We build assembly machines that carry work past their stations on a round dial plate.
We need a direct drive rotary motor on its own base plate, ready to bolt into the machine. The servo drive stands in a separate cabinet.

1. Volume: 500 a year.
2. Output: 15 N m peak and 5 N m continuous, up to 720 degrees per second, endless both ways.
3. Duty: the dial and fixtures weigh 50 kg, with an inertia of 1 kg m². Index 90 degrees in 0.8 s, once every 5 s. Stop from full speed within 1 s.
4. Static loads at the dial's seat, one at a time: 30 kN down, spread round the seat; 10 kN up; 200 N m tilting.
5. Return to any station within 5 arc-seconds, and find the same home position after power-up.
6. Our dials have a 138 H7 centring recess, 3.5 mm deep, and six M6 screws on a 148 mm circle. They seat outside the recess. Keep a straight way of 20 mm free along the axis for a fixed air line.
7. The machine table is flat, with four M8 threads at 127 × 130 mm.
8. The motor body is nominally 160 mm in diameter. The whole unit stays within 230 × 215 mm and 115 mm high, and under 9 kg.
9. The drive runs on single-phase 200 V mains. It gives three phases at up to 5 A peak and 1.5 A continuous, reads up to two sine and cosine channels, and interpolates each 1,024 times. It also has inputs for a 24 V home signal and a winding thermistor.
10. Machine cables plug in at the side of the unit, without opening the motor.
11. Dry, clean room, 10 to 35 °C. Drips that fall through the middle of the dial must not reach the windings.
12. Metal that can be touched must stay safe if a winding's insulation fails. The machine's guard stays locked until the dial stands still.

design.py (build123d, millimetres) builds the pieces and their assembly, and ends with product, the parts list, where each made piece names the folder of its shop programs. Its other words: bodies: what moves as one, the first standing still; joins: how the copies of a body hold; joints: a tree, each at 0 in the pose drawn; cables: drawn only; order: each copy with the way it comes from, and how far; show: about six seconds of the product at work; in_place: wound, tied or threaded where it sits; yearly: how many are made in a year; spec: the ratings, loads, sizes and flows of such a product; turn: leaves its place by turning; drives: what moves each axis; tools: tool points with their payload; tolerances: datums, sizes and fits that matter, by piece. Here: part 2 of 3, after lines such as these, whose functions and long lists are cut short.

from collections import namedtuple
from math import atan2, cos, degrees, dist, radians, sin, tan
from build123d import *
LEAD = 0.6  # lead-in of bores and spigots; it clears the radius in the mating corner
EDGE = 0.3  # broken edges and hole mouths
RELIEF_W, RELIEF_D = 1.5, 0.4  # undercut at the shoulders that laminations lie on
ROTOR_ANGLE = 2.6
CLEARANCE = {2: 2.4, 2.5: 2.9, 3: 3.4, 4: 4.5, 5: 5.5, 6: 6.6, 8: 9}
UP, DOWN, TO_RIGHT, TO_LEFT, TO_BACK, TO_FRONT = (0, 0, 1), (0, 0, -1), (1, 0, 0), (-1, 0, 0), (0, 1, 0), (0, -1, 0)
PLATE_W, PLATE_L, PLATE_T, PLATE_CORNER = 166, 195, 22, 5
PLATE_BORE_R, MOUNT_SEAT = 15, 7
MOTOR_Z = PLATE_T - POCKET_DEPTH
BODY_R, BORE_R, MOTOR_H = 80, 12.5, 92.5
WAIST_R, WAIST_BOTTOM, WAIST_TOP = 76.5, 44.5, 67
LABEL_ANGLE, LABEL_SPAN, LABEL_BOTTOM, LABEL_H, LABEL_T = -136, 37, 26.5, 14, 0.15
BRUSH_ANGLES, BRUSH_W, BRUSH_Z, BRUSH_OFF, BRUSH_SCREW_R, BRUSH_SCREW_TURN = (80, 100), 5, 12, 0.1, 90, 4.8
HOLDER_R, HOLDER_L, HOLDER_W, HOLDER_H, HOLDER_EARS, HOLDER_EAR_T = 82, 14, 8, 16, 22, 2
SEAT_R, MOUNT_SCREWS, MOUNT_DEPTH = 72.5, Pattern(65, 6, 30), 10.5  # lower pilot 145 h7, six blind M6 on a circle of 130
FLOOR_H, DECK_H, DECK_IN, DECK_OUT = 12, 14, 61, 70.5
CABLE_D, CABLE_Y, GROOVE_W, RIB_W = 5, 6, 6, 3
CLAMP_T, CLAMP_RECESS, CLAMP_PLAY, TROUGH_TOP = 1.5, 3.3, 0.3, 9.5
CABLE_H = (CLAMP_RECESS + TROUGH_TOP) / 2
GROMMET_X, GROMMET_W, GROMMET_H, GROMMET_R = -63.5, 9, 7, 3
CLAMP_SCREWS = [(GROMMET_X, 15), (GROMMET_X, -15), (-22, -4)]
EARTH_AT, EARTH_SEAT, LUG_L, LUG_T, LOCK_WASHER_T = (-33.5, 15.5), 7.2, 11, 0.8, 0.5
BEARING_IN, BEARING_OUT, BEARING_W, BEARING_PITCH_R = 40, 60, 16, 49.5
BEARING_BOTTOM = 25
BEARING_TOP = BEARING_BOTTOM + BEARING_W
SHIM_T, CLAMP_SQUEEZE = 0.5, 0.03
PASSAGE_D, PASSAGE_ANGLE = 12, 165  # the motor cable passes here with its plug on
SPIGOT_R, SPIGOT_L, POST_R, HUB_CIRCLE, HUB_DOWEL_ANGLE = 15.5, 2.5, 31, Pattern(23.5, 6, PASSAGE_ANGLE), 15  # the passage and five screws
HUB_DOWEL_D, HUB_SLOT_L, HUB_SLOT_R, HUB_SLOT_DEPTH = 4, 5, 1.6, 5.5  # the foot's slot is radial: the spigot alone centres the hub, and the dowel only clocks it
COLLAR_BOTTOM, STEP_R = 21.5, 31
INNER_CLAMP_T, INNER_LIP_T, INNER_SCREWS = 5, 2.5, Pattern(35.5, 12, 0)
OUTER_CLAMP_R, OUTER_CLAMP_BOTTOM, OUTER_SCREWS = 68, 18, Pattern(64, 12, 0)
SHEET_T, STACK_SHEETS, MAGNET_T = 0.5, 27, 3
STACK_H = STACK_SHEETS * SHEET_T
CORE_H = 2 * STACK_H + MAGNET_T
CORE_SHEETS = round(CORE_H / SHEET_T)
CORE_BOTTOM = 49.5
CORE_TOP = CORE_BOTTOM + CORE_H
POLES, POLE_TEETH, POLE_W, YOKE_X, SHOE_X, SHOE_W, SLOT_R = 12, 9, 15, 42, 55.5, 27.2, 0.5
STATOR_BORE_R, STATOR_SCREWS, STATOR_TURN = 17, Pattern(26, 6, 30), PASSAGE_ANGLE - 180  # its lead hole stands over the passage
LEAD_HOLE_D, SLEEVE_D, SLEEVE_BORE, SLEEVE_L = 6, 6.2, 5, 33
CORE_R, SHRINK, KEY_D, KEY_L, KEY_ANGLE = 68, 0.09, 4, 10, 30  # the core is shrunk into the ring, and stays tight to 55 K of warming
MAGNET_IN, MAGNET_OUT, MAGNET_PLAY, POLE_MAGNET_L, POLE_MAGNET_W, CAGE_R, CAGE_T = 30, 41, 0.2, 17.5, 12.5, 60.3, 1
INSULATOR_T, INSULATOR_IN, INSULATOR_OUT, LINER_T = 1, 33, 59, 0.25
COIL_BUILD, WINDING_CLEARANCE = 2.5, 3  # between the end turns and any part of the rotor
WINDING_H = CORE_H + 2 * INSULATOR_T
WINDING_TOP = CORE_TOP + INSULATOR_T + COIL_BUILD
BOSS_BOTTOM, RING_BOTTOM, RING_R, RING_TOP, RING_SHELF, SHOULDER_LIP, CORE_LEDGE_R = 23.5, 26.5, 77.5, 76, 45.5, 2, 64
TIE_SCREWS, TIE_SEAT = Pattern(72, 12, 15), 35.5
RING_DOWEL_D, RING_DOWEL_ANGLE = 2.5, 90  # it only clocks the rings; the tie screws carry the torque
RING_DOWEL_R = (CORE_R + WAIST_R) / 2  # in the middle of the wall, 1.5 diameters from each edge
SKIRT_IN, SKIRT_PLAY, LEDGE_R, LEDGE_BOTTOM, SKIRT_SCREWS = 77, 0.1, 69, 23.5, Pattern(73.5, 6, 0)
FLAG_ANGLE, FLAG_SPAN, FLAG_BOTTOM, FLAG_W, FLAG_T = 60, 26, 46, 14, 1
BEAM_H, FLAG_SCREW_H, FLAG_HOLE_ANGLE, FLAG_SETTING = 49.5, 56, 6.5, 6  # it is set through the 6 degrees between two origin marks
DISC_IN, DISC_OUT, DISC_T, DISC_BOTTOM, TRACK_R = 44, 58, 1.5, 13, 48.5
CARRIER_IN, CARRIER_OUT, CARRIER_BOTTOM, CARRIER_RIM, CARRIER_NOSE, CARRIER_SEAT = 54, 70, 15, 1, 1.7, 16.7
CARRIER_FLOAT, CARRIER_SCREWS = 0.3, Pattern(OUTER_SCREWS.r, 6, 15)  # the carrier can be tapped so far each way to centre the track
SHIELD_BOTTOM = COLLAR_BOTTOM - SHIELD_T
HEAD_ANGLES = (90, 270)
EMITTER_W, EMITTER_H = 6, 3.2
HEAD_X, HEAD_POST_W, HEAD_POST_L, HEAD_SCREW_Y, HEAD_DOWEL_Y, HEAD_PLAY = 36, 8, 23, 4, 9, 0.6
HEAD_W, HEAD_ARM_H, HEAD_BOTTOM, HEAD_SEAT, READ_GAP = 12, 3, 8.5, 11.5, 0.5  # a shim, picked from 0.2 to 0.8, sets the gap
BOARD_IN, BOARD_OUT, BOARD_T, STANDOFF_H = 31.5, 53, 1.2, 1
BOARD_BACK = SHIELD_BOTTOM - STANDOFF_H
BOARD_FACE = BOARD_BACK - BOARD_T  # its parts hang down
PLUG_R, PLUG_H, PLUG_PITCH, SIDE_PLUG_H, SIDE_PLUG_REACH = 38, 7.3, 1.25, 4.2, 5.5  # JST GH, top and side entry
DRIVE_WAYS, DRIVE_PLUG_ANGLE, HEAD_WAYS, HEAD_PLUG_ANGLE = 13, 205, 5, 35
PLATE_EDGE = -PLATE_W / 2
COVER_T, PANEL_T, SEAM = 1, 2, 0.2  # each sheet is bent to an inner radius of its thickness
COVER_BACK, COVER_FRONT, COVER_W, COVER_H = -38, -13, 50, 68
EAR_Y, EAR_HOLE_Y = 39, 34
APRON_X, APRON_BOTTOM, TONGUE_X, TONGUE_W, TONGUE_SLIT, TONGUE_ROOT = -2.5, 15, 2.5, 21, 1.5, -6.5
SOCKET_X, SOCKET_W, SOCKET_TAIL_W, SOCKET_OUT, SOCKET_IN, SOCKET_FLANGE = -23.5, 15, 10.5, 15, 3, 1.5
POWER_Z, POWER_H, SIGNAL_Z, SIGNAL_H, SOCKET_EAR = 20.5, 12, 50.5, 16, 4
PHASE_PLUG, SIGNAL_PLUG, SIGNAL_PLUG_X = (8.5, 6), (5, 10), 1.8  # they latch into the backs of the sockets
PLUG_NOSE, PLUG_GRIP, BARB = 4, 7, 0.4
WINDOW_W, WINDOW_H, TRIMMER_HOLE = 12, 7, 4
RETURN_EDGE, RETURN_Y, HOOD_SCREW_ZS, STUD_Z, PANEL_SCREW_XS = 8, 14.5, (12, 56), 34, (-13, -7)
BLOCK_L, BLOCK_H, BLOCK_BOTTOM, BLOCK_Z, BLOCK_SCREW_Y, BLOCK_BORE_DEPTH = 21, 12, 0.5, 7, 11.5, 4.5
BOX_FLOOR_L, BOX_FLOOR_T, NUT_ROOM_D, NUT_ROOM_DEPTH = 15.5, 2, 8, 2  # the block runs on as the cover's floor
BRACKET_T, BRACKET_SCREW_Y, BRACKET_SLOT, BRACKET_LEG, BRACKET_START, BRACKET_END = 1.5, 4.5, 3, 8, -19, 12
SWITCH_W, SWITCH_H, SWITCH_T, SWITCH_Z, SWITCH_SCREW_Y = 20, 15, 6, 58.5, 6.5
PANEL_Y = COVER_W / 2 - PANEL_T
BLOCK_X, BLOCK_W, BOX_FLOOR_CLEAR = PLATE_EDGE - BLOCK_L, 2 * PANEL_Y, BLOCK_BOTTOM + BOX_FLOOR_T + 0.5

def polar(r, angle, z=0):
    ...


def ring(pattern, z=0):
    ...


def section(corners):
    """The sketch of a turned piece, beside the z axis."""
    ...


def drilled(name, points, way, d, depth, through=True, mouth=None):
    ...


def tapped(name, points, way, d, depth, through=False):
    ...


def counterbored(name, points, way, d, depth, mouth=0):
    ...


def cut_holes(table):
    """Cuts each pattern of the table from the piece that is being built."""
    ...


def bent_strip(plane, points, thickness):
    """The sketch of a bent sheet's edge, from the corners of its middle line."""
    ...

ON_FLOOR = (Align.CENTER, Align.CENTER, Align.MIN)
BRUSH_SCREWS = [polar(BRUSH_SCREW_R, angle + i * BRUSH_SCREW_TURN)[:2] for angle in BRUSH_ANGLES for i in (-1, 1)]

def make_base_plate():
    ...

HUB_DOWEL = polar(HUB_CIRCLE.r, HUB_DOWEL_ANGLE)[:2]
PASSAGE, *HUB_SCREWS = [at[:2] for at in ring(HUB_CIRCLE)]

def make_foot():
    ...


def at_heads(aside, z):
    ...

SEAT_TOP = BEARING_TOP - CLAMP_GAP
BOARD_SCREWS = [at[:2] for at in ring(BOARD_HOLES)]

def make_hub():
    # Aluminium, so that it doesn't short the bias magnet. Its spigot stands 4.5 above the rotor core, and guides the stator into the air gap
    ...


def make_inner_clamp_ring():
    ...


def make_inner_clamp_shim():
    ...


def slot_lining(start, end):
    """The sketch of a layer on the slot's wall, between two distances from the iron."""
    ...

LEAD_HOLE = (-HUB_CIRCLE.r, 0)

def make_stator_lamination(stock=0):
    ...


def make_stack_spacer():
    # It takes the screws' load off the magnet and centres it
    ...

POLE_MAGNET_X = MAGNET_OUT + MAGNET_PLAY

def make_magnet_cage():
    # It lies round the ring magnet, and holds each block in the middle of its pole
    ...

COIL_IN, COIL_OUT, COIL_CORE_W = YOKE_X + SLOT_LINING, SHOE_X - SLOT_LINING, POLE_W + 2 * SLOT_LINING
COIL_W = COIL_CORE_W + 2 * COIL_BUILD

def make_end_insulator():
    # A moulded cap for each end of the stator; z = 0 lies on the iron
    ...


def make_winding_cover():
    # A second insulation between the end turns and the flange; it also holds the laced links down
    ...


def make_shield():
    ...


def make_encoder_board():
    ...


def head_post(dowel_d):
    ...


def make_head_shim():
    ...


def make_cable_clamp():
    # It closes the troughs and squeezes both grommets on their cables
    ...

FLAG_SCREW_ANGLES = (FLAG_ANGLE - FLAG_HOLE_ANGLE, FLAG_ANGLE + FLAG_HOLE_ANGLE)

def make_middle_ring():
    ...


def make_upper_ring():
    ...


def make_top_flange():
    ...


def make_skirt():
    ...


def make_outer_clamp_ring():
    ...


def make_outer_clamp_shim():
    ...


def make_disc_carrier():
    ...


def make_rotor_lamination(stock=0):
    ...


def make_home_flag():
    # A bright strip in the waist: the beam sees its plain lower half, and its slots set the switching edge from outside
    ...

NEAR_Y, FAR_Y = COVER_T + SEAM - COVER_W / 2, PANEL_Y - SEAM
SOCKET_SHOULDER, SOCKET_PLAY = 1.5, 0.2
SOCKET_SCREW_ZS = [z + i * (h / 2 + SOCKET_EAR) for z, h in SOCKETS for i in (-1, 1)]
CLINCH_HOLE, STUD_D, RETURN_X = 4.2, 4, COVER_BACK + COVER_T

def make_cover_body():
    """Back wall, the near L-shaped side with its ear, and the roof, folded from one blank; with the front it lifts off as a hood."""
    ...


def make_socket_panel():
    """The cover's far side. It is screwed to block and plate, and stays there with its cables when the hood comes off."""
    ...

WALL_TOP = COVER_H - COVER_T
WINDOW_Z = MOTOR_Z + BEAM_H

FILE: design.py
def make_cover_front():
    """The wall that faces the motor, the low step with its two aprons, and the tongue over the cable channel."""
    t = COVER_T
    with BuildPart() as front:
        edge = [(COVER_FRONT - t / 2, WALL_TOP), (COVER_FRONT - t / 2, PLATE_T + t / 2), (APRON_X - t / 2, PLATE_T + t / 2), (APRON_X - t / 2, APRON_BOTTOM)]
        extrude(bent_strip(Plane.XZ.offset(-NEAR_Y), edge, t), FAR_Y - NEAR_Y, dir=TO_BACK)
        with Locations((TONGUE_ROOT, 0, PLATE_T + t)):
            Box(COVER_W, TONGUE_W + 2 * TONGUE_SLIT, PLATE_T, align=(Align.MIN, Align.CENTER, Align.MAX), mode=Mode.SUBTRACT)
            Box(TONGUE_X - TONGUE_ROOT, TONGUE_W, t, align=(Align.MIN, Align.CENTER, Align.MAX))
        with BuildSketch(Plane.YZ.offset(COVER_FRONT)):  # window of the home switch
            with Locations((0, WINDOW_Z)):
                RectangleRounded(WINDOW_W, WINDOW_H, 1)
        extrude(amount=-t, mode=Mode.SUBTRACT)
    return front.part


BLOCK_HOLES = [
    drilled("plate screws", [(0, i * BLOCK_SCREW_Y, 0) for i in (-1, 1)], TO_RIGHT, CLEARANCE[4], BLOCK_L, mouth=0),
    counterbored("plate screw heads", [(0, i * BLOCK_SCREW_Y, 0) for i in (-1, 1)], TO_RIGHT, 7.5, BLOCK_BORE_DEPTH),
    tapped("bracket screws", [(0, i * BRACKET_SCREW_Y, 0) for i in (-1, 1)], TO_RIGHT, 3, 7.5),
    tapped("panel screws", [(BLOCK_L + x, PANEL_Y, 0) for x in PANEL_SCREW_XS], TO_FRONT, 3, 7),
]
NUT_ROOM = (BLOCK_L + SOCKET_X, PANEL_Y - NUT_ROOM_DEPTH, SOCKET_SCREW_ZS[0] - BLOCK_Z)


def make_support_block():
    with BuildPart() as block:
        with Locations((0, 0, BLOCK_BOTTOM - BLOCK_Z)):
            Box(BLOCK_L, BLOCK_W, BLOCK_H, align=(Align.MIN, Align.CENTER, Align.MIN))
            Box(BOX_FLOOR_L, BLOCK_W, BOX_FLOOR_T, align=(Align.MAX, Align.CENTER, Align.MIN))
        with Locations(Plane(NUT_ROOM, z_dir=TO_BACK)):  # room for the lower nut of the power socket
            Cylinder(NUT_ROOM_D / 2, NUT_ROOM_DEPTH, align=ON_FLOOR, mode=Mode.SUBTRACT)
        cut_holes(BLOCK_HOLES)
    return block.part


def make_sensor_bracket():
    # A C that reaches round the cables; its slots centre the switch in the window
    left, bottom, sill, top = BRACKET_START, BOX_FLOOR_CLEAR, BLOCK_BOTTOM + BLOCK_H, SWITCH_Z + SWITCH_H / 2
    with BuildPart() as bracket:
        with BuildSketch() as outline:
            with Locations((left, bottom)):
                Rectangle(BRACKET_END - left, top - bottom, align=Align.MIN)
            with Locations((left + BRACKET_LEG, sill)):
                Rectangle(BLOCK_W, top - SWITCH_H - sill, align=Align.MIN, mode=Mode.SUBTRACT)
            fillet(outline.vertices(), 2)
            with Locations((-BRACKET_SCREW_Y, BLOCK_Z), (BRACKET_SCREW_Y, BLOCK_Z)):
                SlotCenterToCenter(BRACKET_SLOT, CLEARANCE[3], mode=Mode.SUBTRACT)
            with Locations((-SWITCH_SCREW_Y, SWITCH_Z), (SWITCH_SCREW_Y, SWITCH_Z)):
                Circle(CLEARANCE[3] / 2, mode=Mode.SUBTRACT)
            with Locations((0, SWITCH_Z)):
                Circle(TRIMMER_HOLE / 2, mode=Mode.SUBTRACT)
        extrude(amount=BRACKET_T)
    return bracket.part


# ================================================================ bought pieces
def make_bearing_ring(seat, side):
    """One ring of the crossed roller bearing; side is -1 for the inner and 1 for the outer."""
    race, seal = BEARING_PITCH_R + side * 0.03, BEARING_PITCH_R + side * 2
    corners = [(seat, 0, LEAD), (seal, 0), (seal, 0.5), (race, 0.5), (race, BEARING_W - 0.5), (seal, BEARING_W - 0.5), (seal, BEARING_W), (seat, BEARING_W, LEAD)]
    with BuildPart() as bearing:
        revolve(section(corners), Axis.Z)
    return bearing.part


def make_ring(inside_d, outside_d, height):
    with BuildPart() as plain:
        Cylinder(outside_d / 2, height, align=ON_FLOOR)
        Hole(inside_d / 2)
    return plain.part


def make_slit_disc():
    with BuildPart() as disc:
        revolve(section([(DISC_IN, 0, EDGE), (DISC_OUT, 0, EDGE), (DISC_OUT, DISC_T, EDGE), (DISC_IN, DISC_T, EDGE)]), Axis.Z)
    return disc.part


def make_block(length, width, height):
    with BuildPart() as plain:
        Box(length, width, height, align=(Align.MIN, Align.CENTER, Align.MIN))
    return plain.part


def make_slot_liner():
    with BuildPart() as liner:
        extrude(slot_lining(0, LINER_T), CORE_H, dir=UP)
    return liner.part


def make_coil():
    with BuildPart() as coil:
        with BuildSketch(Plane.YZ.offset(COIL_IN)):
            RectangleRounded(COIL_W, WINDING_H + 2 * COIL_BUILD, INSULATOR_T + COIL_BUILD)
            RectangleRounded(COIL_CORE_W, WINDING_H, INSULATOR_T, mode=Mode.SUBTRACT)
        extrude(amount=COIL_OUT - COIL_IN)
    return coil.part


def make_thermistor():
    with BuildPart() as bead:
        with BuildSketch():
            RectangleRounded(4, 1.8, 0.5)
        extrude(amount=8)
    return bead.part


def make_emitter():
    with BuildPart() as emitter:
        Box(EMITTER_W, EMITTER_W, EMITTER_H - 1, align=ON_FLOOR)
        Cylinder(2.5, EMITTER_H, align=ON_FLOOR)  # lens
    return emitter.part


HEAD_TOP = COLLAR_BOTTOM - SHIM_T


def make_detector_head():
    """A post with two dowel holes, and an arm that reaches out under the disc."""
    with BuildPart() as head:
        extrude(head_post(2.02), HEAD_TOP - HEAD_BOTTOM)
        with GridLocations(0, 2 * HEAD_SCREW_Y, 1, 2):
            Cylinder(2.5, HEAD_SEAT - HEAD_BOTTOM, align=ON_FLOOR, mode=Mode.SUBTRACT)
        with Locations((HEAD_POST_W / 2, 0, 0)):
            Box(TRACK_R + 4 - HEAD_X - HEAD_POST_W / 2, HEAD_W, HEAD_ARM_H, align=(Align.MIN, Align.CENTER, Align.MIN))
        with Locations((TRACK_R - HEAD_X, 0, 0)):
            Box(7, 9, DISC_BOTTOM - READ_GAP - HEAD_BOTTOM, align=ON_FLOOR)
    return head.part


def make_plug(ways):
    """A keyed, latching board socket with its plug in it."""
    with BuildPart() as plug:
        Box(4.2, (ways - 1) * PLUG_PITCH + 4.5, 4, align=ON_FLOOR)
        Box(3.2, (ways - 1) * PLUG_PITCH + 2.5, PLUG_H, align=ON_FLOOR)
    return plug.part


def make_side_plug(ways):
    """The same, lying on the board, with its wires toward +x."""
    with BuildPart() as plug:
        Box(4.2, (ways - 1) * PLUG_PITCH + 4.5, SIDE_PLUG_H, align=ON_FLOOR)
        with Locations((0, 0, SIDE_PLUG_H / 2)):
            Box(SIDE_PLUG_REACH, (ways - 1) * PLUG_PITCH + 2.5, 3.2, align=(Align.MIN, Align.CENTER, Align.CENTER))
    return plug.part


def make_cable_plug(width, height, play=0):
    """A keyed plug whose nose goes in along +z, with the barb of its latch; with play, the room for it."""
    with BuildPart() as plug:
        with BuildSketch(Plane.XY.offset(-PLUG_GRIP)) as outline:
            Rectangle(width + 2 * play, height + 2 * play)
            chamfer(outline.vertices().group_by(Axis.Y)[-1], 1)  # key
        extrude(amount=PLUG_GRIP + PLUG_NOSE)
        with BuildSketch(Plane.YZ):
            side = -height / 2
            with BuildLine():
                Polyline((side + 1, 1 - play), (side - BARB - play, 1 - play), (side - BARB - play, 1.4), (side - play, 3), (side + 1, 3), close=True)
            make_face()
        extrude(amount=1.5 + play, both=True)
    return plug.part


def make_grommet():
    """A split rubber block round a cable that runs along x."""
    with BuildPart() as grommet:
        with BuildSketch():
            RectangleRounded(GROMMET_W, GROMMET_W, GROMMET_R)
        extrude(amount=GROMMET_H / 2, both=True)
        Cylinder(CABLE_D / 2, GROMMET_W, rotation=(0, 90, 0), mode=Mode.SUBTRACT)
    return grommet.part


def make_earth_lug():
    with BuildPart() as lug:
        Cylinder(4, LUG_T, align=ON_FLOOR)
        with Locations((3, 0, 0)):
            Box(4, 3.4, LUG_T, align=(Align.MIN, Align.CENTER, Align.MIN))
        with Locations((6, 0, 0)):
            Box(LUG_L - 6, 3.4, 3, align=(Align.MIN, Align.CENTER, Align.MIN))
        Hole(2.15)
    return lug.part


def make_earth_brush():
    """A spring-loaded brush in its holder; x counts from the motor's axis, and the brush is drawn just off its track."""
    with BuildPart() as brush:
        with Locations((HOLDER_R, 0, 0)):
            Box(HOLDER_L, HOLDER_EARS, HOLDER_EAR_T, align=(Align.MIN, Align.CENTER, Align.MIN))
            Box(HOLDER_L, HOLDER_W, HOLDER_H, align=(Align.MIN, Align.CENTER, Align.MIN))
        with Locations((HOLDER_R, 0, BRUSH_Z)):
            Box(HOLDER_R - BODY_R, BRUSH_W, BRUSH_W, align=(Align.MAX, Align.CENTER, Align.CENTER))
        Cylinder(BODY_R + BRUSH_OFF, HOLDER_H, align=ON_FLOOR, mode=Mode.SUBTRACT)
        with Locations(*[polar(BRUSH_SCREW_R, i * BRUSH_SCREW_TURN) for i in (-1, 1)]):
            Cylinder(CLEARANCE[3] / 2, HOLDER_EAR_T, align=ON_FLOOR, mode=Mode.SUBTRACT)
    return brush.part


def make_socket(height, columns, rows, plug, plug_x=0):
    """A flanged panel socket with a header in its back; z = 0 is the panel's outer face."""
    header = make_cable_plug(*plug, play=0.05)
    with BuildPart() as socket:
        with BuildSketch():
            RectangleRounded(SOCKET_W, height + 4 * SOCKET_EAR - 1, 2)
            with GridLocations(0, height + 2 * SOCKET_EAR, 1, 2):
                Circle(CLEARANCE[3] / 2, mode=Mode.SUBTRACT)
        extrude(amount=SOCKET_FLANGE)
        with BuildSketch():
            RectangleRounded(SOCKET_W, height, 1)
        extrude(amount=SOCKET_OUT)
        with BuildSketch():
            RectangleRounded(SOCKET_TAIL_W, height - 2 * SOCKET_SHOULDER, 0.5)
        extrude(amount=-PANEL_T - SOCKET_IN)
        with Locations((plug_x, 0, -PANEL_T - SOCKET_IN)):
            add(header, mode=Mode.SUBTRACT)
        with BuildSketch(Plane.XY.offset(SOCKET_OUT)) as mouth:
            Rectangle(SOCKET_W - 3, height - 3)
            chamfer(mouth.vertices().group_by(Axis.X)[0], 1.5)  # key
            with GridLocations((SOCKET_W - 5) / columns, (height - 5) / rows, columns, rows):
                Circle(0.6, mode=Mode.SUBTRACT)
        extrude(amount=-7, mode=Mode.SUBTRACT)
    return socket.part


def make_home_switch():
    with BuildPart() as switch:
        with BuildSketch():
            RectangleRounded(SWITCH_W, SWITCH_H, 1)
        extrude(amount=SWITCH_T)
        with GridLocations(2 * SWITCH_SCREW_Y, 0, 2, 1):
            Hole(1.5)
        with Locations((-2, WINDOW_Z - SWITCH_Z, 0), (2, WINDOW_Z - SWITCH_Z, 0)):
            Cylinder(1.5, SWITCH_T + 0.4, align=ON_FLOOR)  # lenses
        Box(2.5, 0.6, 1, align=ON_FLOOR, mode=Mode.SUBTRACT)  # slot of the trimmer
    return switch.part


def make_label():
    with BuildPart() as label:
        with BuildSketch(Plane.XZ):
            with Locations((BODY_R, 0)):
                Rectangle(LABEL_T, LABEL_H, align=Align.MIN)
        revolve(axis=Axis.Z, revolution_arc=LABEL_SPAN)
    return label.part


def make_screw(kind, d, length):
    """ISO 4762 cap, ISO 7380 button or ISO 10642 countersunk screw."""
    r, tip = d / 2, 0.12 * d
    if kind == "ISO4762":
        head, top, key = {2: 3.8, 2.5: 4.5, 3: 5.5, 4: 7, 5: 8.5, 6: 10}[d] / 2, d, {2: 1.5, 2.5: 2, 3: 2.5, 4: 3, 5: 4, 6: 5}[d]
        corners, deep = [(r, 0), (head, 0), (head, top, d / 10)], 0.55 * d
    elif kind == "ISO7380":
        head, top, key = 0.95 * d, 0.55 * d, {3: 2, 4: 2.5}[d]
        corners, deep = [(r, 0), (head, 0), (head, 0.15 * top), (0.9 * head, 0.42 * top), (0.68 * head, 0.78 * top), (0.45 * head, top)], 0.35 * d
    else:
        head, top, key = 1.12 * d, 0, 0.6 * d
        corners, deep = [(r, r - head), (head, 0)], 0.4 * d
    with BuildPart() as screw:
        revolve(section([(0, -length), (r, -length, tip), *corners, (0, top)]), Axis.Z)
        with BuildSketch(Plane.XY.offset(top)):
            RegularPolygon(key / 2, 6, major_radius=False)
        extrude(amount=-deep, mode=Mode.SUBTRACT)
    return screw.part


def make_dowel(d, length):
    with BuildPart() as dowel:
        Cylinder(d / 2, length, align=ON_FLOOR)
        chamfer(dowel.edges().filter_by(GeomType.CIRCLE), d / 10)
    return dowel.part


def make_nut(d):
    with BuildPart() as nut:  # ISO 4032
        with BuildSketch():
            RegularPolygon({2: 4, 4: 7}[d] / 2, 6, major_radius=False)
            Circle(d / 2, mode=Mode.SUBTRACT)
        extrude(amount=0.8 * d)
    return nut.part


def make_stud(length):
    with BuildPart() as stud:  # its head sinks flush into the sheet
        revolve(section([(0, 0), (STUD_D / 2, 0), (STUD_D / 2, length, 0.12 * STUD_D), (0, length)]), Axis.Z)
    return stud.part


def make_clinch_nut():
    with BuildPart() as nut:
        revolve(section([(1.5, -0.9), (CLINCH_HOLE / 2, -0.9), (CLINCH_HOLE / 2, 0), (3.15, 0), (3.15, 1.5), (1.5, 1.5)]), Axis.Z)
    return nut.part


# ================================================================ assembly
STATOR = Pos(0, 0, MOTOR_Z)
ROTOR = STATOR * Rot(0, 0, ROTOR_ANGLE)
COVER = Pos(PLATE_EDGE, 0, 0)
CORE_MIDDLE = CORE_BOTTOM + CORE_H / 2
CORE = STATOR * Rot(0, 0, STATOR_TURN)
BOARD = STATOR * Pos(0, 0, BOARD_BACK) * Rot(180, 0, 0)
EARTH = STATOR * Location(Plane((*EARTH_AT, EARTH_SEAT), x_dir=TO_LEFT, z_dir=DOWN))
STUD = COVER * Location(Plane((RETURN_X, RETURN_Y, STUD_Z), x_dir=TO_FRONT, z_dir=TO_RIGHT))
THERMISTOR_POLE = 4
THERMISTOR = CORE * Rot(0, 0, 360 * THERMISTOR_POLE / POLES) * Pos(51, COIL_W / 2 + 0.9, CORE_TOP - 12)
SLEEVE_TOP = CORE_TOP + 0.3


def facing(point, way):
    """A place whose z axis points that way: a screw's head, a socket's mouth."""
    return Location(Plane(point, z_dir=way))


def around(r, angle, z):
    return Location(polar(r, angle, z), angle)


if __name__ == "__main__":
    stator_sheet, rotor_sheet, insulator, liner, coil = make_stator_lamination(), make_rotor_lamination(), make_end_insulator(), make_slot_liner(), make_coil()
    emitter, head, shim, standoff, grommet = make_emitter(), make_detector_head(), make_head_shim(), make_ring(2.7, 5, STANDOFF_H), make_grommet()
    head_plug, head_dowel, clinch_nut, washer = make_side_plug(HEAD_WAYS), make_dowel(2, 8), make_clinch_nut(), make_ring(3.2, 7, 0.5)
    cap = {size: make_screw("ISO4762", *size) for size in ((2.5, 8), (2.5, 14), (3, 8), (4, 25), (4, 40), (4, 50), (6, 14))}
    pole_magnet, brush = make_block(POLE_MAGNET_L, POLE_MAGNET_W, MAGNET_T), make_earth_brush()
    lug, lock_washer, hood_washer = make_earth_lug(), make_ring(4.3, 8, LOCK_WASHER_T), make_ring(3.2, 6, 0.4)
    button_6, button_8, button_12, sunk = make_screw("ISO7380", 3, 6), make_screw("ISO7380", 3, 8), make_screw("ISO7380", 4, 12), make_screw("ISO10642", 5, 20)
    side_wall = lambda z: COVER * Location(Plane((SOCKET_X, COVER_W / 2, z), x_dir=TO_LEFT, z_dir=TO_BACK))
    assembly = Compound(children=[
        Location() * make_base_plate(),  # Base plate-1
        STATOR * Pos(MOUNT_SCREWS.r, 0, -7) * make_dowel(5, 12),  # Plate dowel-1
        *[facing(at, DOWN) * cap[6, 14] for at in ring(MOUNT_SCREWS, MOUNT_SEAT)],  # Mounting screw
        *[around(0, angle, PLATE_T) * brush for angle in BRUSH_ANGLES],  # Earth brush
        *[Pos(*at, PLATE_T + HOLDER_EAR_T) * button_8 for at in BRUSH_SCREWS],  # Brush screw
        STATOR * make_foot(),  # Foot-1
        STATOR * make_hub(),  # Hub-1
        STATOR * Pos(*HUB_DOWEL, FLOOR_H - 5) * make_dowel(HUB_DOWEL_D, 12),  # Hub dowel-1
        *[STATOR * facing((*at, 0.2), DOWN) * sunk for at in HUB_SCREWS],  # Hub screw
        STATOR * Pos(0, 0, BEARING_BOTTOM) * make_bearing_ring(BEARING_IN, -1),  # Bearing inner ring-1
        STATOR * Pos(0, 0, SEAT_TOP) * make_inner_clamp_shim(),  # Inner clamp shim-1
        STATOR * Pos(0, 0, BEARING_TOP) * make_inner_clamp_ring(),  # Inner clamp ring-1
        *[STATOR * Pos(at) * button_12 for at in ring(INNER_SCREWS, BEARING_TOP + INNER_CLAMP_T)],  # Inner clamp screw
        *[CORE * Pos(0, 0, CORE_BOTTOM + k * SHEET_T) * stator_sheet for k in range(STACK_SHEETS)],  # Stator lamination
        *[CORE * Pos(0, 0, CORE_TOP - STACK_H + (k + 1) * SHEET_T) * Rot(180, 0, 0) * stator_sheet for k in range(STACK_SHEETS)],  # Stator lamination
        CORE * Pos(0, 0, CORE_BOTTOM + STACK_H) * make_ring(2 * MAGNET_IN, 2 * MAGNET_OUT, MAGNET_T),  # Bias magnet-1
        *[CORE * around(POLE_MAGNET_X, 360 * k / POLES, CORE_BOTTOM + STACK_H) * pole_magnet for k in range(POLES)],  # Pole magnet
        CORE * Pos(0, 0, CORE_BOTTOM + STACK_H) * make_stack_spacer(),  # Stack spacer-1
        CORE * Pos(0, 0, CORE_BOTTOM + STACK_H) * make_magnet_cage(),  # Magnet cage-1
        *[CORE * place * insulator for place in (Pos(0, 0, CORE_BOTTOM) * Rot(180, 0, 0), Pos(0, 0, CORE_TOP))],  # End insulator
        *[CORE * around(0, 360 * k / POLES, CORE_BOTTOM) * liner for k in range(POLES)],  # Slot liner
        *[CORE * around(0, 360 * k / POLES, CORE_MIDDLE) * coil for k in range(POLES)],  # Stator coil
        THERMISTOR * make_thermistor(),  # Thermistor-1
        CORE * Pos(*LEAD_HOLE, SLEEVE_TOP - SLEEVE_L) * make_ring(SLEEVE_BORE, SLEEVE_D, SLEEVE_L),  # Lead sleeve-1
        CORE * Pos(0, 0, WINDING_TOP) * make_winding_cover(),  # Winding cover-1
        CORE * Pos(STATOR_SCREWS.r, 0, CORE_BOTTOM - 9) * make_dowel(4, 35),  # Stator dowel-1
        *[CORE * Pos(at) * cap[4, 40] for at in ring(STATOR_SCREWS, CORE_TOP)],  # Stator screw
        STATOR * Pos(0, 0, SHIELD_BOTTOM) * make_shield(),  # Shield-1
        *[STATOR * Pos(*at, BOARD_BACK) * standoff for at in BOARD_SCREWS],  # Standoff
        BOARD * make_encoder_board(),  # Encoder board-1
        *[STATOR * facing((*at, BOARD_FACE), DOWN) * cap[2.5, 8] for at in BOARD_SCREWS],  # Board screw
        *[BOARD * around(TRACK_R, angle, BOARD_T) * emitter for angle in HEAD_ANGLES],  # Encoder emitter
        BOARD * around(PLUG_R, -DRIVE_PLUG_ANGLE, BOARD_T) * make_plug(DRIVE_WAYS),  # Drive plug-1
        *[BOARD * around(PLUG_R, i * HEAD_PLUG_ANGLE, BOARD_T) * Rot(0, 0, i * 90) * head_plug for i in (1, -1)],  # Head plug
        *[STATOR * Pos(at) * head_dowel for at in at_heads(HEAD_DOWEL_Y, COLLAR_BOTTOM - 4)],  # Head dowel
        *[STATOR * around(HEAD_X, angle, HEAD_TOP) * shim for angle in HEAD_ANGLES],  # Head shim
        *[STATOR * around(HEAD_X, angle, HEAD_BOTTOM) * head for angle in HEAD_ANGLES],  # Encoder detector head
        *[STATOR * facing(at, DOWN) * cap[2.5, 14] for at in at_heads(HEAD_SCREW_Y, HEAD_SEAT)],  # Head screw
        *[STATOR * Pos(GROMMET_X, i * CABLE_Y, CABLE_H) * grommet for i in (-1, 1)],  # Grommet
        STATOR * Pos(0, 0, CLAMP_RECESS - CLAMP_T) * make_cable_clamp(),  # Cable clamp-1
        *[STATOR * facing((*at, CLAMP_RECESS - CLAMP_T), DOWN) * button_6 for at in CLAMP_SCREWS],  # Cable clamp screw
        EARTH * lock_washer,  # Toothed washer-1
        EARTH * Pos(0, 0, LOCK_WASHER_T) * lug,  # Earth lug-1
        EARTH * Pos(0, 0, LOCK_WASHER_T + LUG_T) * make_screw("ISO7380", 4, 6),  # Earth screw-1
        ROTOR * Pos(0, 0, BEARING_BOTTOM) * make_bearing_ring(BEARING_OUT, 1),  # Bearing outer ring-1
        ROTOR * make_middle_ring(),  # Middle ring-1
        ROTOR * make_outer_clamp_ring(),  # Outer clamp ring-1
        ROTOR * Pos(0, 0, BOSS_BOTTOM - SHIM_T) * make_outer_clamp_shim(),  # Outer clamp shim-1
        *[ROTOR * facing(at, DOWN) * button_12 for at in ring(OUTER_SCREWS, OUTER_CLAMP_BOTTOM)],  # Outer clamp screw
        *[ROTOR * around(0, KEY_ANGLE, CORE_BOTTOM + k * SHEET_T) * rotor_sheet for k in range(CORE_SHEETS)],  # Rotor lamination
        ROTOR * Pos(polar(CORE_R, KEY_ANGLE, RING_TOP - KEY_L)) * make_dowel(KEY_D, KEY_L),  # Core key-1
        ROTOR * make_upper_ring(),  # Upper ring-1
        ROTOR * make_top_flange(),  # Top flange-1
        ROTOR * Pos(polar(RING_DOWEL_R, RING_DOWEL_ANGLE, RING_TOP - 7)) * make_dowel(RING_DOWEL_D, 14),  # Ring dowel-1
        *[ROTOR * facing(at, DOWN) * cap[4, 50] for at in ring(TIE_SCREWS, TIE_SEAT)],  # Tie screw
        ROTOR * make_skirt(),  # Skirt-1
        *[ROTOR * facing(at, DOWN) * button_8 for at in ring(SKIRT_SCREWS, LEDGE_BOTTOM)],  # Skirt screw
        ROTOR * make_disc_carrier(),  # Disc carrier-1
        ROTOR * Pos(0, 0, DISC_BOTTOM) * make_slit_disc(),  # Encoder slit disc-1
        *[ROTOR * facing(at, DOWN) * button_6 for at in ring(CARRIER_SCREWS, CARRIER_SEAT)],  # Carrier screw
        ROTOR * around(0, FLAG_ANGLE, 0) * make_home_flag(),  # Home flag-1
        *[ROTOR * facing(polar(WAIST_R + FLAG_T, a, FLAG_SCREW_H), polar(1, a)) * button_6 for a in FLAG_SCREW_ANGLES],  # Flag screw
        STATOR * around(0, LABEL_ANGLE, LABEL_BOTTOM) * make_label(),  # Label-1
        Pos(BLOCK_X, 0, BLOCK_Z) * make_support_block(),  # Support block-1
        *[facing((BLOCK_X + BLOCK_BORE_DEPTH, i * BLOCK_SCREW_Y, BLOCK_Z), TO_LEFT) * cap[4, 25] for i in (-1, 1)],  # Block screw
        Location(Plane.YZ.offset(BLOCK_X - BRACKET_T)) * make_sensor_bracket(),  # Sensor bracket-1
        *[facing((BLOCK_X - BRACKET_T, i * BRACKET_SCREW_Y, BLOCK_Z), TO_LEFT) * washer for i in (-1, 1)],  # Bracket washer
        *[facing((BLOCK_X - BRACKET_T - 0.5, i * BRACKET_SCREW_Y, BLOCK_Z), TO_LEFT) * cap[3, 8] for i in (-1, 1)],  # Bracket screw
        Pos(BLOCK_X, 0, SWITCH_Z) * Location(Plane.YZ) * make_home_switch(),  # Home switch-1
        *[facing((BLOCK_X - BRACKET_T, i * SWITCH_SCREW_Y, SWITCH_Z), TO_LEFT) * button_6 for i in (-1, 1)],  # Switch screw
        COVER * make_cover_body(),  # Cover body-1
        COVER * make_cover_front(),  # Cover front-1
        *[COVER * facing((-t, i * EAR_HOLE_Y, PLATE_T / 2), TO_LEFT) * cap[3, 8] for i, t in ((-1, COVER_T), (1, PANEL_T))],  # Cover screw
        *[COVER * facing((COVER_BACK, RETURN_Y, z), TO_LEFT) * hood_washer for z in HOOD_SCREW_ZS],  # Hood washer
        *[COVER * facing((COVER_BACK - 0.4, RETURN_Y, z), TO_LEFT) * button_6 for z in HOOD_SCREW_ZS],  # Hood screw
        COVER * make_socket_panel(),  # Socket panel-1
        *[COVER * facing((x, COVER_W / 2, BLOCK_Z), TO_BACK) * button_8 for x in PANEL_SCREW_XS],  # Panel screw
        *[COVER * facing((SOCKET_X, PANEL_Y, z), TO_FRONT) * clinch_nut for z in SOCKET_SCREW_ZS],  # Clinch nut
        *[COVER * facing((RETURN_X + PANEL_T, RETURN_Y, z), TO_RIGHT) * clinch_nut for z in HOOD_SCREW_ZS],  # Clinch nut
        STUD * make_stud(8),  # Earth stud-1
        STUD * Pos(0, 0, PANEL_T) * lock_washer,  # Toothed washer-2
        STUD * Pos(0, 0, PANEL_T + LOCK_WASHER_T) * lug,  # Earth lug-2
        STUD * Pos(0, 0, PANEL_T + LOCK_WASHER_T + LUG_T) * make_nut(4),  # Earth nut-1
        side_wall(POWER_Z) * make_socket(POWER_H, 3, 2, PHASE_PLUG),  # Power socket-1
        side_wall(POWER_Z) * Pos(0, 0, -PANEL_T - SOCKET_IN) * make_cable_plug(*PHASE_PLUG),  # Phase plug-1
        side_wall(SIGNAL_Z) * make_socket(SIGNAL_H, 3, 5, SIGNAL_PLUG, SIGNAL_PLUG_X),  # Signal socket-1
        side_wall(SIGNAL_Z) * Pos(SIGNAL_PLUG_X, 0, -PANEL_T - SOCKET_IN) * make_cable_plug(*SIGNAL_PLUG),  # Signal plug-1
        *[COVER * facing((SOCKET_X, COVER_W / 2 + SOCKET_FLANGE, z), TO_BACK) * button_6 for z in SOCKET_SCREW_ZS],  # Socket screw
    ])


# ================================================================ product
def copies(name, count):
    return [f"{name}-{k + 1}" for k in range(count)]


def put(names, way=UP, travel=40):
    return {"put": [names] if isinstance(names, str) else names, "from": list(way), "travel": travel}


def made(folder, material, finish):
    return {"folder": folder, "material": material, "finish": finish}


def fixed(r, angle, h):
    """A point inside the motor's fixed part."""
    return polar(r, angle, MOTOR_Z + h)


def cable(d, colour, *points):
    """Points are (place, direction); no cable leaves the fixed body."""
    return {"d": d, "finish": f"{colour} plastic", "through": [["base", [round(v, 2) for v in at], [round(v, 3) for v in way]] for at, way in points]}


def lane(r, start, end, h, steps):
    """Points on an arc about the motor's axis."""
    turn = 90 if end > start else -90
    return [(fixed(r, a, h), polar(1, a + turn)) for a in (start + (end - start) * k / steps for k in range(steps + 1))]


STATOR_SHEETS, ROTOR_SHEETS = copies("Stator lamination", 2 * STACK_SHEETS), copies("Rotor lamination", CORE_SHEETS)
LOWER_STACK, UPPER_STACK = STATOR_SHEETS[:STACK_SHEETS], STATOR_SHEETS[STACK_SHEETS:]
COILS, LINERS, POLE_MAGNETS = copies("Stator coil", POLES), copies("Slot liner", POLES), copies("Pole magnet", POLES)

BOARD_PARTS = ["Drive plug-1", *copies("Head plug", 2), *copies("Encoder emitter", 2)]
SHRUNK_SHEETS = ROTOR_SHEETS[round(RELIEF_W / SHEET_T):round((RING_TOP - LEAD - CORE_BOTTOM) / SHEET_T)]
BEARING = "crossed roller bearing 80 x 120 x 16, sealed and preloaded"
ALUMINIUM, BLACK = "aluminium 6061-T6", "black paint"

CABLE_Z, CABLE_BEND, SHEATH_X, SHEATH_END = MOTOR_Z + CABLE_H, 3.2 * CABLE_D, GROMMET_X + GROMMET_W, PLATE_EDGE - 4
TAIL_X, TAIL_Y = PLATE_EDGE + SOCKET_X, PANEL_Y - SOCKET_IN
PLUG_BACK, SIGNAL_X = TAIL_Y - PLUG_GRIP, TAIL_X - SIGNAL_PLUG_X
UPPER_TURN, CORE_BEND = WINDING_TOP - COIL_BUILD / 2, 5
# Colour, the pole at which the phase starts, and the place of its core in the cable, aside and up
PHASES = (("red", PASSAGE_ANGLE - 30, 1.3, 0), ("white", PASSAGE_ANGLE, 0, 0), ("black", PASSAGE_ANGLE + 30, -1.3, 0))
THERMISTOR_CORES, EARTH_CORE = ((0.5, 1.2), (1.3, 1.2)), (0.6, -1.4)
EARTH_WIRE_D = 1.6  # 0.5 mm2, which the ring terminals' crimps grip


def in_sheath(x, aside, up, way):
    return (x, CABLE_Y + aside, CABLE_Z + up), way


def to_stator(aside, up):
    """From the end of the sheath along the groove, and up through foot, hub and sleeve."""
    x, y = PASSAGE[0] + 1 - up, PASSAGE[1] + aside
    return [in_sheath(SHEATH_X, aside, up, TO_RIGHT), in_sheath(x - CORE_BEND, aside, up, TO_RIGHT),
            *[((x, y, z), UP) for z in (CABLE_Z + up + CORE_BEND, MOTOR_Z + SLEEVE_TOP - SLEEVE_L, MOTOR_Z + SLEEVE_TOP - 2)]]


def to_phase_plug(d, colour, aside, up):
    """From the other end of the sheath into the phase plug: the phases into its lower row, the others into the upper."""
    return cable(d, colour, in_sheath(SHEATH_END, aside, up, TO_LEFT), ((TAIL_X + 2 * aside, PLUG_BACK, POWER_Z + (1.25 if up else -1.25)), TO_BACK))


def on_coil(pole, aside):
    """A point on the inner face of a coil's upper end turn."""
    return tuple(Vector(fixed(COIL_IN, pole, UPPER_TURN)) + Vector(polar(aside, pole + 90)))


def phase_lead(colour, pole, aside, up):
    """To the first coil of a phase."""
    side = (PASSAGE_ANGLE - pole) / 30
    over = (fixed(HUB_CIRCLE.r + 3.6, PASSAGE_ANGLE - 5 * side, WINDING_TOP - 0.8), polar(1, PASSAGE_ANGLE - 20 * side))
    return cable(1.2, colour, *to_stator(aside, up), over, (on_coil(pole, 6 * side), polar(1, pole - 10 * side)))


def coil_link(colour, start, end, r, h):
    """A sleeved wire from one coil's upper end turn to another's."""
    return cable(0.8, colour, (on_coil(start, 3), polar(1, start + 150)), *lane(r, start + 18, end - 18, h, 2), (on_coil(end, -3), polar(1, end + 30)))


def star_link(start, end):
    """The last coils of two phases, joined."""
    middle = (start + end) / 2
    return cable(0.8, "yellow", (on_coil(start, 3), polar(1, start + 130)), (fixed(COIL_IN - 2, middle, UPPER_TURN), polar(1, middle + 90)), (on_coil(end, -3), polar(1, end + 50)))


def thermistor_lead(aside, up):
    """Round the stator's screw, outward between two end turns, and down into the slot."""
    slot, h = STATOR_TURN + 360 * (THERMISTOR_POLE + 0.5) / POLES, WINDING_TOP - 0.6
    return cable(0.7, "blue", *to_stator(aside, up), (fixed(27, PASSAGE_ANGLE - 7 - 2 * aside, h), polar(1, PASSAGE_ANGLE - 45)),
                 (fixed(33 - aside, slot + 16, h), polar(1, slot - 55)), (fixed(42, slot + 0.9 - aside, h), polar(1, slot)),
                 (fixed(47, slot + 0.4 - aside, h), polar(1, slot - 5)), (tuple((THERMISTOR * Pos(aside - 0.9, 0, 8)).position), DOWN))


def head_lead(side):
    """From the post of a detector head to the socket beside it; it is too short to reach the glass."""
    plug = STATOR * around(PLUG_R, side * HEAD_PLUG_ANGLE, BOARD_FACE - SIDE_PLUG_H / 2) * Pos(0, side * SIDE_PLUG_REACH, 0)
    return cable(1, "black", ((HEAD_POST_L / 2, side * HEAD_X, MOTOR_Z + HEAD_SEAT), polar(1, -side * 15)), (tuple(plug.position), polar(1, side * (HEAD_PLUG_ANGLE - 90))))


LUG_BARREL = (EARTH * Pos(LUG_L, 0, 2)).position
STUD_BARREL = (STUD * Pos(LUG_L, 0, PANEL_T + 2)).position
# The motor cable belongs to the stator, and is drawn out through hub and foot with its plug on; the encoder cable has a plug at each end.
# No wire is joined inside the closed motor, and only the two short leads of the heads lie in the disc's chamber.
CABLES = [
    cable(CABLE_D, "black", *[in_sheath(x, 0, 0, TO_RIGHT) for x in (SHEATH_END, GROMMET_X, SHEATH_X)]),  # sheath of the motor cable, 3 x 0.34, 1 x 0.5 and 2 x 0.14 mm2
    *[phase_lead(*phase) for phase in PHASES],
    *[thermistor_lead(*core) for core in THERMISTOR_CORES],
    *[to_phase_plug(1.2, colour, *core) for colour, _, *core in PHASES],
    *[to_phase_plug(0.7, "blue", *core) for core in THERMISTOR_CORES],
    to_phase_plug(EARTH_WIRE_D, "green", -0.7, 1.3),
    cable(EARTH_WIRE_D, "green", in_sheath(SHEATH_X, *EARTH_CORE, TO_RIGHT), (LUG_BARREL, TO_RIGHT)),  # earth of the motor
    cable(EARTH_WIRE_D, "green", ((TAIL_X - 4.5, TAIL_Y, POWER_Z + 3.7), TO_FRONT), ((TAIL_X - 6, STUD_BARREL.Y, POWER_Z + 3.7), TO_FRONT),
          ((TAIL_X - 7.5, STUD_BARREL.Y - 5.2, (POWER_Z + 3.7 + STUD_Z) / 2), UP), (STUD_BARREL, TO_BACK)),  # earth of the cover
    *[coil_link(colour, pole + 90 * n, pole + 90 * (n + 1), 34.5 + 1.5 * k, UPPER_TURN + 0.7 * (k - 1)) for k, (colour, pole, *_) in enumerate(PHASES) for n in range(3)],
    *[star_link(pole + 270, pole + 300) for _, pole, *_ in PHASES[:2]],
    cable(CABLE_D, "grey", ((SIGNAL_X, -CABLE_Y, CABLE_Z + CABLE_BEND), DOWN),
          *[((x, -CABLE_Y, CABLE_Z), TO_RIGHT) for x in (SIGNAL_X + CABLE_BEND, GROMMET_X, SHEATH_X)]),  # shielded encoder cable, 6 pairs
    cable(1, "grey", ((SHEATH_X, -CABLE_Y, CABLE_Z), TO_RIGHT), (fixed(PLUG_R + 4.5, DRIVE_PLUG_ANGLE - 3, CABLE_H), polar(1, -30)),
          (fixed(PLUG_R, DRIVE_PLUG_ANGLE, BOARD_FACE - PLUG_H), UP)),  # its wires and screen, to the board
    cable(3, "grey", ((SIGNAL_X, -CABLE_Y, CABLE_Z + CABLE_BEND), UP), ((SIGNAL_X, PLUG_BACK, SIGNAL_Z), TO_BACK)),  # and to the signal plug
    *[head_lead(side) for side in (1, -1)],  # five wires each
    cable(2, "black", ((BLOCK_X + 3, -5, SWITCH_Z - SWITCH_H / 2), DOWN), ((BLOCK_X + 3, 4, SIGNAL_Z - 9.5), TO_BACK),
          ((BLOCK_X + 1, TAIL_Y, SIGNAL_Z - 5), TO_BACK)),  # home switch, three wires
]

product = {
    "name": "Outer-rotor direct drive rotary motor, 160 mm, 15 N m, on its machine plate",
    "yearly": 500,
    "pieces": {
        "Base plate": made("base_plate", ALUMINIUM, "aluminium"),
        "Foot": made("foot", ALUMINIUM, BLACK),
        "Hub": made("hub", "aluminium 7075-T6", "black anodised"),
        "Inner clamp ring": made("inner_clamp_ring", "alloy steel 42CrMo4", "blackened steel"),  # tube bought quenched and tempered
        "Outer clamp ring": made("outer_clamp_ring", "steel C45", "blackened steel"),
        "Middle ring": made("middle_ring", ALUMINIUM, BLACK),
        "Upper ring": made("upper_ring", ALUMINIUM, BLACK),
        "Top flange": made("top_flange", "aluminium 7075-T6", "aluminium"),
        "Skirt": made("skirt", "steel C45", "nickel"),  # the earth brushes run on it
        "Disc carrier": made("disc_carrier", ALUMINIUM, "black anodised"),
        "Stator lamination": made("stator_lamination", "electrical steel M400-50A", "steel"),
        "Rotor lamination": made("rotor_lamination", "electrical steel M400-50A", "steel"),
        "Stack spacer": made("stack_spacer", "aluminium 5052-H32", "aluminium"),
        "Magnet cage": made("magnet_cage", "aluminium 5052-H32", "aluminium"),
        "End insulator": made("end_insulator", "PBT-GF30 V0", "#e8e2cc plastic"),
        "Winding cover": made("winding_cover", "PET", "#e8e2cc plastic"),
        "Inner clamp shim": made("inner_clamp_shim", "stainless steel 304", "stainless steel"),
        "Outer clamp shim": made("outer_clamp_shim", "stainless steel 304", "stainless steel"),
        "Shield": made("shield", "steel DC01", "zinc steel"),
        "Head shim": made("head_shim", "stainless steel 304", "stainless steel"),
        "Cable clamp": made("cable_clamp", "stainless steel 304", "stainless steel"),
        "Encoder board": made("encoder_board", "FR4", "green plastic"),
        "Home flag": made("home_flag", "stainless steel 304", "stainless steel"),
        "Support block": made("support_block", ALUMINIUM, "aluminium"),
        "Sensor bracket": made("sensor_bracket", "stainless steel 304", "stainless steel"),
        "Cover body": made("cover_body", "aluminium 5052-H32", "aluminium"),
        "Cover front": made("cover_front", "aluminium 5052-H32", "aluminium"),
        "Socket panel": made("socket_panel", "aluminium 5052-H32", "aluminium"),
        "Bearing inner ring": {"bought": BEARING, "material": "bearing steel 100Cr6", "finish": "steel", "grams": 310},
        "Bearing outer ring": {"bought": BEARING, "material": "bearing steel 100Cr6", "finish": "steel", "grams": 410},
        "Bias magnet": {"bought": "NdFeB ring magnet N42SH 82 x 60 x 3, axially oriented, supplied unmagnetised", "finish": "nickel", "grams": 55},
        "Pole magnet": {"bought": "NdFeB block magnet N42SH 17.5 x 12.5 x 3, oriented through its thickness, supplied unmagnetised", "finish": "nickel", "grams": 4.9},
        "Slot liner": {"bought": "creased aramid paper slot liner 0.25, class F", "material": "paper", "finish": "#e6d9a8 plastic", "grams": 0.3},
        "Stator coil": {"bought": "enamelled copper winding wire 0.63, class F, 50 turns", "material": "copper", "finish": "copper", "grams": 14.5},
        "Thermistor": {"bought": "winding thermistor PTC 130 C, insulated for 2.5 kV, with leads", "finish": "blue plastic", "grams": 0.15},
        "Encoder slit disc": {"bought": "chrome on glass encoder disc 116 x 88 x 1.5, 2560 lines, 60 origin marks", "material": "glass", "finish": "clear", "grams": 17},
        "Encoder emitter": {"bought": "collimated infrared LED emitter 850 nm, 1.5 V 20 mA 0.03 W, surface mount", "finish": "black plastic", "grams": 0.2},
        "Encoder detector head": {"bought": "photodiode array read head with reticle and lead, sine, cosine and origin, in a doweled aluminium body", "finish": "black anodised", "grams": 7},
        "Drive plug": {"bought": "JST GH 13-way board socket with plug", "finish": "white plastic", "grams": 0.8},
        "Head plug": {"bought": "JST GH 5-way side-entry board socket with plug", "finish": "white plastic", "grams": 0.4},
        "Phase plug": {"bought": "keyed and latching cable plug, 6 poles, pitch 2.5, 250 V 5 A", "finish": "black plastic", "grams": 1},
        "Signal plug": {"bought": "keyed and latching cable plug, 14 poles in two rows, pitch 1.25, 50 V 1 A", "finish": "white plastic", "grams": 0.6},
        "Standoff": {"bought": "brass spacer 5 x 2.7 x 1", "material": "brass C360", "finish": "brass"},
        "Grommet": {"bought": "split cable entry grommet 9 x 9 x 7 for a 5 mm cable", "material": "rubber NBR", "finish": "black rubber"},
        "Lead sleeve": {"bought": "silicone insulating sleeve 6.2 x 5 x 33", "material": "silicone", "finish": "white plastic"},
        "Earth lug": {"bought": "tinned ring terminal M4 for 0.5 to 1 mm2", "material": "copper", "finish": "tin"},
        "Toothed washer": {"bought": "toothed lock washer DIN 6797 A4.3", "material": "spring steel", "finish": "zinc steel"},
        "Hood washer": {"bought": "toothed lock washer DIN 6797 A3.2", "material": "spring steel", "finish": "zinc steel"},
        "Home switch": {"bought": "reflective photoelectric contrast sensor 24 V 15 mA, range 5 to 30 mm, with trimmer, plug and brass M3 inserts", "finish": "black plastic", "grams": 6,
                        "threads": [{"male": False, "d": 3, "pitch": 0.5, "from": [i * SWITCH_SCREW_Y, 0, 0], "to": [i * SWITCH_SCREW_Y, 0, SWITCH_T]} for i in (-1, 1)]},
        "Power socket": {"bought": "keyed and shrouded panel socket with rear header, 3 poles, earth and 2 signal contacts, 250 V 5 A", "finish": "#d8d8cc plastic", "grams": 9},
        "Signal socket": {"bought": "keyed and shielded panel socket with rear header, 15 poles, 50 V 1 A", "finish": "#d8d8cc plastic", "grams": 12},
        "Earth brush": {"bought": "spring-loaded silver graphite earth brush 5 x 5 with shunt, in a brass holder with two M3 holes", "finish": "brass", "grams": 12},
        "Label": {"bought": "self-adhesive polyester rating label 52 x 14, blank", "material": "PET", "finish": "#d9d6cf plastic", "grams": 0.15},
        # All screws in the motor, and those of flag and brushes, are set with a medium thread locker; the earth screw is locked by its toothed washer.
        "Plate dowel": {"bought": "ISO2338 5x12"},
        "Hub dowel": {"bought": "ISO2338 4x12"},
        "Stator dowel": {"bought": "ISO2338 4x35", "material": "stainless steel 304"},
        "Ring dowel": {"bought": "ISO2338 2.5x14"},
        "Core key": {"bought": "ISO2338 4x10"},
        "Head dowel": {"bought": "ISO2338 2x8"},
        "Mounting screw": {"bought": "ISO4762 M6x14"},
        "Hub screw": {"bought": "ISO10642 M5x20"},
        "Inner clamp screw": {"bought": "ISO7380 M4x12"},
        "Outer clamp screw": {"bought": "ISO7380 M4x12"},
        "Stator screw": {"bought": "ISO4762 M4x40", "material": "stainless steel 304"},
        "Tie screw": {"bought": "ISO4762 M4x50"},
        "Head screw": {"bought": "ISO4762 M2.5x14"},
        "Board screw": {"bought": "ISO4762 M2.5x8"},
        "Cable clamp screw": {"bought": "ISO7380 M3x6"},
        "Earth screw": {"bought": "ISO7380 M4x6"},
        "Skirt screw": {"bought": "ISO7380 M3x8"},
        "Brush screw": {"bought": "ISO7380 M3x8"},
        "Carrier screw": {"bought": "ISO7380 M3x6"},
        "Flag screw": {"bought": "ISO7380 M3x6"},
        "Block screw": {"bought": "ISO4762 M4x25"},
        "Bracket washer": {"bought": "ISO7089 M3"},
        "Bracket screw": {"bought": "ISO4762 M3x8"},
        "Switch screw": {"bought": "ISO7380 M3x6"},
        "Cover screw": {"bought": "ISO4762 M3x8", "finish": "stainless steel"},
        "Clinch nut": {"bought": "CLINCH M3"},
        "Socket screw": {"bought": "ISO7380 M3x6"},
        "Panel screw": {"bought": "ISO7380 M3x8"},
        "Hood screw": {"bought": "ISO7380 M3x6", "finish": "stainless steel"},
        "Earth stud": {"bought": "STUD M4x8"},
        "Earth nut": {"bought": "ISO4032 M4"},
    },
    "bodies": {
        "base": ["Base plate-1"],
        "rotor": ["Middle ring-1", "Upper ring-1", "Top flange-1", "Skirt-1", "Bearing outer ring-1", "Outer clamp ring-1", "Outer clamp shim-1", "Ring dowel-1", "Core key-1",
                  "Disc carrier-1", "Encoder slit disc-1", "Home flag-1", "Label-1", *ROTOR_SHEETS, *copies("Outer clamp screw", OUTER_SCREWS.count),
                  *copies("Tie screw", TIE_SCREWS.count), *copies("Skirt screw", SKIRT_SCREWS.count), *copies("Carrier screw", CARRIER_SCREWS.count), *copies("Flag screw", 2)],
    },
    "joins": [
        # The laminations are insulated by their phosphate coat, wetted with epoxy, and baked into stacks on a mandrel.
        *[[a, b, "glue"] for stack in (LOWER_STACK, UPPER_STACK, ROTOR_SHEETS) for a, b in zip(stack, stack[1:])],
        *[[between, sheet, "glue"] for between in ("Bias magnet-1", "Stack spacer-1", *POLE_MAGNETS) for sheet in (LOWER_STACK[-1], UPPER_STACK[0])],
        ["Magnet cage-1", LOWER_STACK[-1], "glue"], ["End insulator-1", LOWER_STACK[0], "glue"], ["End insulator-2", UPPER_STACK[-1], "glue"],
        # The wound stator is laced and dipped in varnish, which binds coils, liners and links to all that they touch
        *[[part, "End insulator-2", "glue"] for part in (*COILS, *LINERS)],
        *[[coil, "Winding cover-1", "glue"] for coil in COILS],
        ["Thermistor-1", COILS[THERMISTOR_POLE], "glue"], ["Lead sleeve-1", UPPER_STACK[-1], "press"],
        *[[sheet, "Middle ring-1", "press"] for sheet in SHRUNK_SHEETS],  # the ring is heated to 120 C, and the bonded core dropped in
        ["Bearing outer ring-1", "Middle ring-1", "press"],
        ["Encoder slit disc-1", "Disc carrier-1", "glue"],  # an elastic adhesive, since aluminium grows more than glass
        ["Label-1", "Skirt-1", "glue"],  # self-adhesive
        # Dowels m6 in reamed holes H7 are a light drive fit, which a retaining compound makes sure
        ["Plate dowel-1", "Base plate-1", "press"], ["Ring dowel-1", "Middle ring-1", "press"], ["Core key-1", "Middle ring-1", "glue"],
        *[[dowel, "Hub-1", "press"] for dowel in ("Hub dowel-1", "Stator dowel-1", *copies("Head dowel", 4))],
        *[[part, "Encoder board-1", "solder"] for part in BOARD_PARTS],  # of a plug only the socket half is soldered; the other latches in it
        ["Phase plug-1", "Power socket-1", "snap"], ["Signal plug-1", "Signal socket-1", "snap"],
        ["Cover front-1", "Cover body-1", "weld"],  # TIG tacks along the roof and the near side
        *[[insert, "Socket panel-1", "press"] for insert in (*copies("Clinch nut", 6), "Earth stud-1")],  # clinched: the sheet flows into a groove
    ],
    "joints": [{"name": "turn", "type": "hinge", "on": "base", "moves": "rotor", "at": [0, 0, MOTOR_Z + BEARING_BOTTOM + BEARING_W / 2], "axis": [0, 0, 1]}],
    # A hybrid motor: magnets and coils are all on the stator, and the rotor is toothed iron; no gear and no brake.
    # It gives 6 N m at 1.1 A and, with its teeth saturated, 16 N m at 4.5 A, up to its rated speed; the bearing's drag takes up to 1 N m of each.
    "drives": [{"joint": "turn", "by": [LOWER_STACK[-1], ROTOR_SHEETS[STACK_SHEETS - 1]], "rated": 5, "peak": 15, "speed": 720, "brake": False}],
    "tools": [{"on": "Top flange-1", "at": [0, 0, MOTOR_Z + MOTOR_H], "payload_kg": 50}],  # a dial plate of 1 kg m2 indexes 90 degrees in 0.8 s with 11 N m
    # All supplies come from the servo drive, which stands in its own cabinet with the mains fuse, the trips for overcurrent and overheating, and the stop circuit.
    # The stop is of category 1: the drive brakes with 15 N m, which halts 1 kg m2 from full speed in 0.85 s, and after 1 s the torque is cut on two channels.
    #   Without a working drive the rotor coasts, so the machine's guard stays locked until it stands.
    # Phases U, V, W, 200 V, 1.1 A continuous, 4.5 A peak: power socket, phase plug, motor cable through foot and hub, four coils in series each, star point.
    #   The thermistor takes two more cores of that cable to the drive's overheat input. Metal parts this cable from the encoder all the way.
    # Earth: from the power socket to the stud of the panel, and through the motor cable to the lug on the foot.
    #   The bolted seats of stator, hub, foot and plate are left bare, and the hood's washers bite through its anodising.
    #   Two brushes on the plate earth the rotor through its skirt; the seats of skirt, rings and flange are left bare up to the dial.
    #   Enamel, varnish and 3 of air, with the winding cover, insulate the rotor from the coils.
    # 5 V, 150 mA: signal socket, signal plug, encoder cable, J1 of the encoder board; the screen lies on the socket's shell. The board carries the emitters.
    #   Each detector head (J2, J3) has its own amplifiers and line drivers, and its own sine and cosine pairs; a fifth pair carries the origin pulse.
    #   The drive interpolates each head by itself and takes the mean of the two angles, so the heads need no phasing, and eccentricity cancels.
    # 24 V, 15 mA: signal socket, home switch; its output goes back to the drive's homing input. There is no brake and no fan.
    "cables": CABLES,
    "order": [
        # Both stacks and the still unmagnetised magnets are laid on a mandrel with a dowel, and baked. After winding and varnishing, bore and teeth
        # are ground in one holding; then the stator is cleaned, tested and magnetised as a whole.
        {"group": "stator", "steps": [
            {"put": [LOWER_STACK[0]]}, *[put(sheet) for sheet in LOWER_STACK[1:]], put("Stack spacer-1"), put("Bias magnet-1"), put("Magnet cage-1"), put(POLE_MAGNETS),
            *[put(sheet) for sheet in UPPER_STACK], put(LINERS), put("End insulator-1", DOWN), put("End insulator-2"), put("Lead sleeve-1"),
            {"put": COILS, "in_place": "wound"}, put("Thermistor-1"), put("Winding cover-1")]},
        {"group": "rotor core", "steps": [{"put": [ROTOR_SHEETS[0]]}, *[put(sheet) for sheet in ROTOR_SHEETS[1:]]]},
        # The core's outside is ground before it is shrunk in; its teeth are ground afterwards, with the ring held by its bearing seat.
        {"group": "bearing seat", "steps": [
            {"put": ["Middle ring-1"]}, put("@rotor core"), put("Core key-1"), put("Ring dowel-1"), put(["Bearing inner ring-1", "Bearing outer ring-1"], DOWN),
            put("Outer clamp shim-1", DOWN), put("Outer clamp ring-1", DOWN), put(copies("Outer clamp screw", OUTER_SCREWS.count), DOWN)]},
        {"group": "disc", "steps": [{"put": ["Disc carrier-1"]}, put("Encoder slit disc-1", DOWN)]},
        {"group": "board", "steps": [{"put": ["Encoder board-1"]}, put(BOARD_PARTS, DOWN)]},
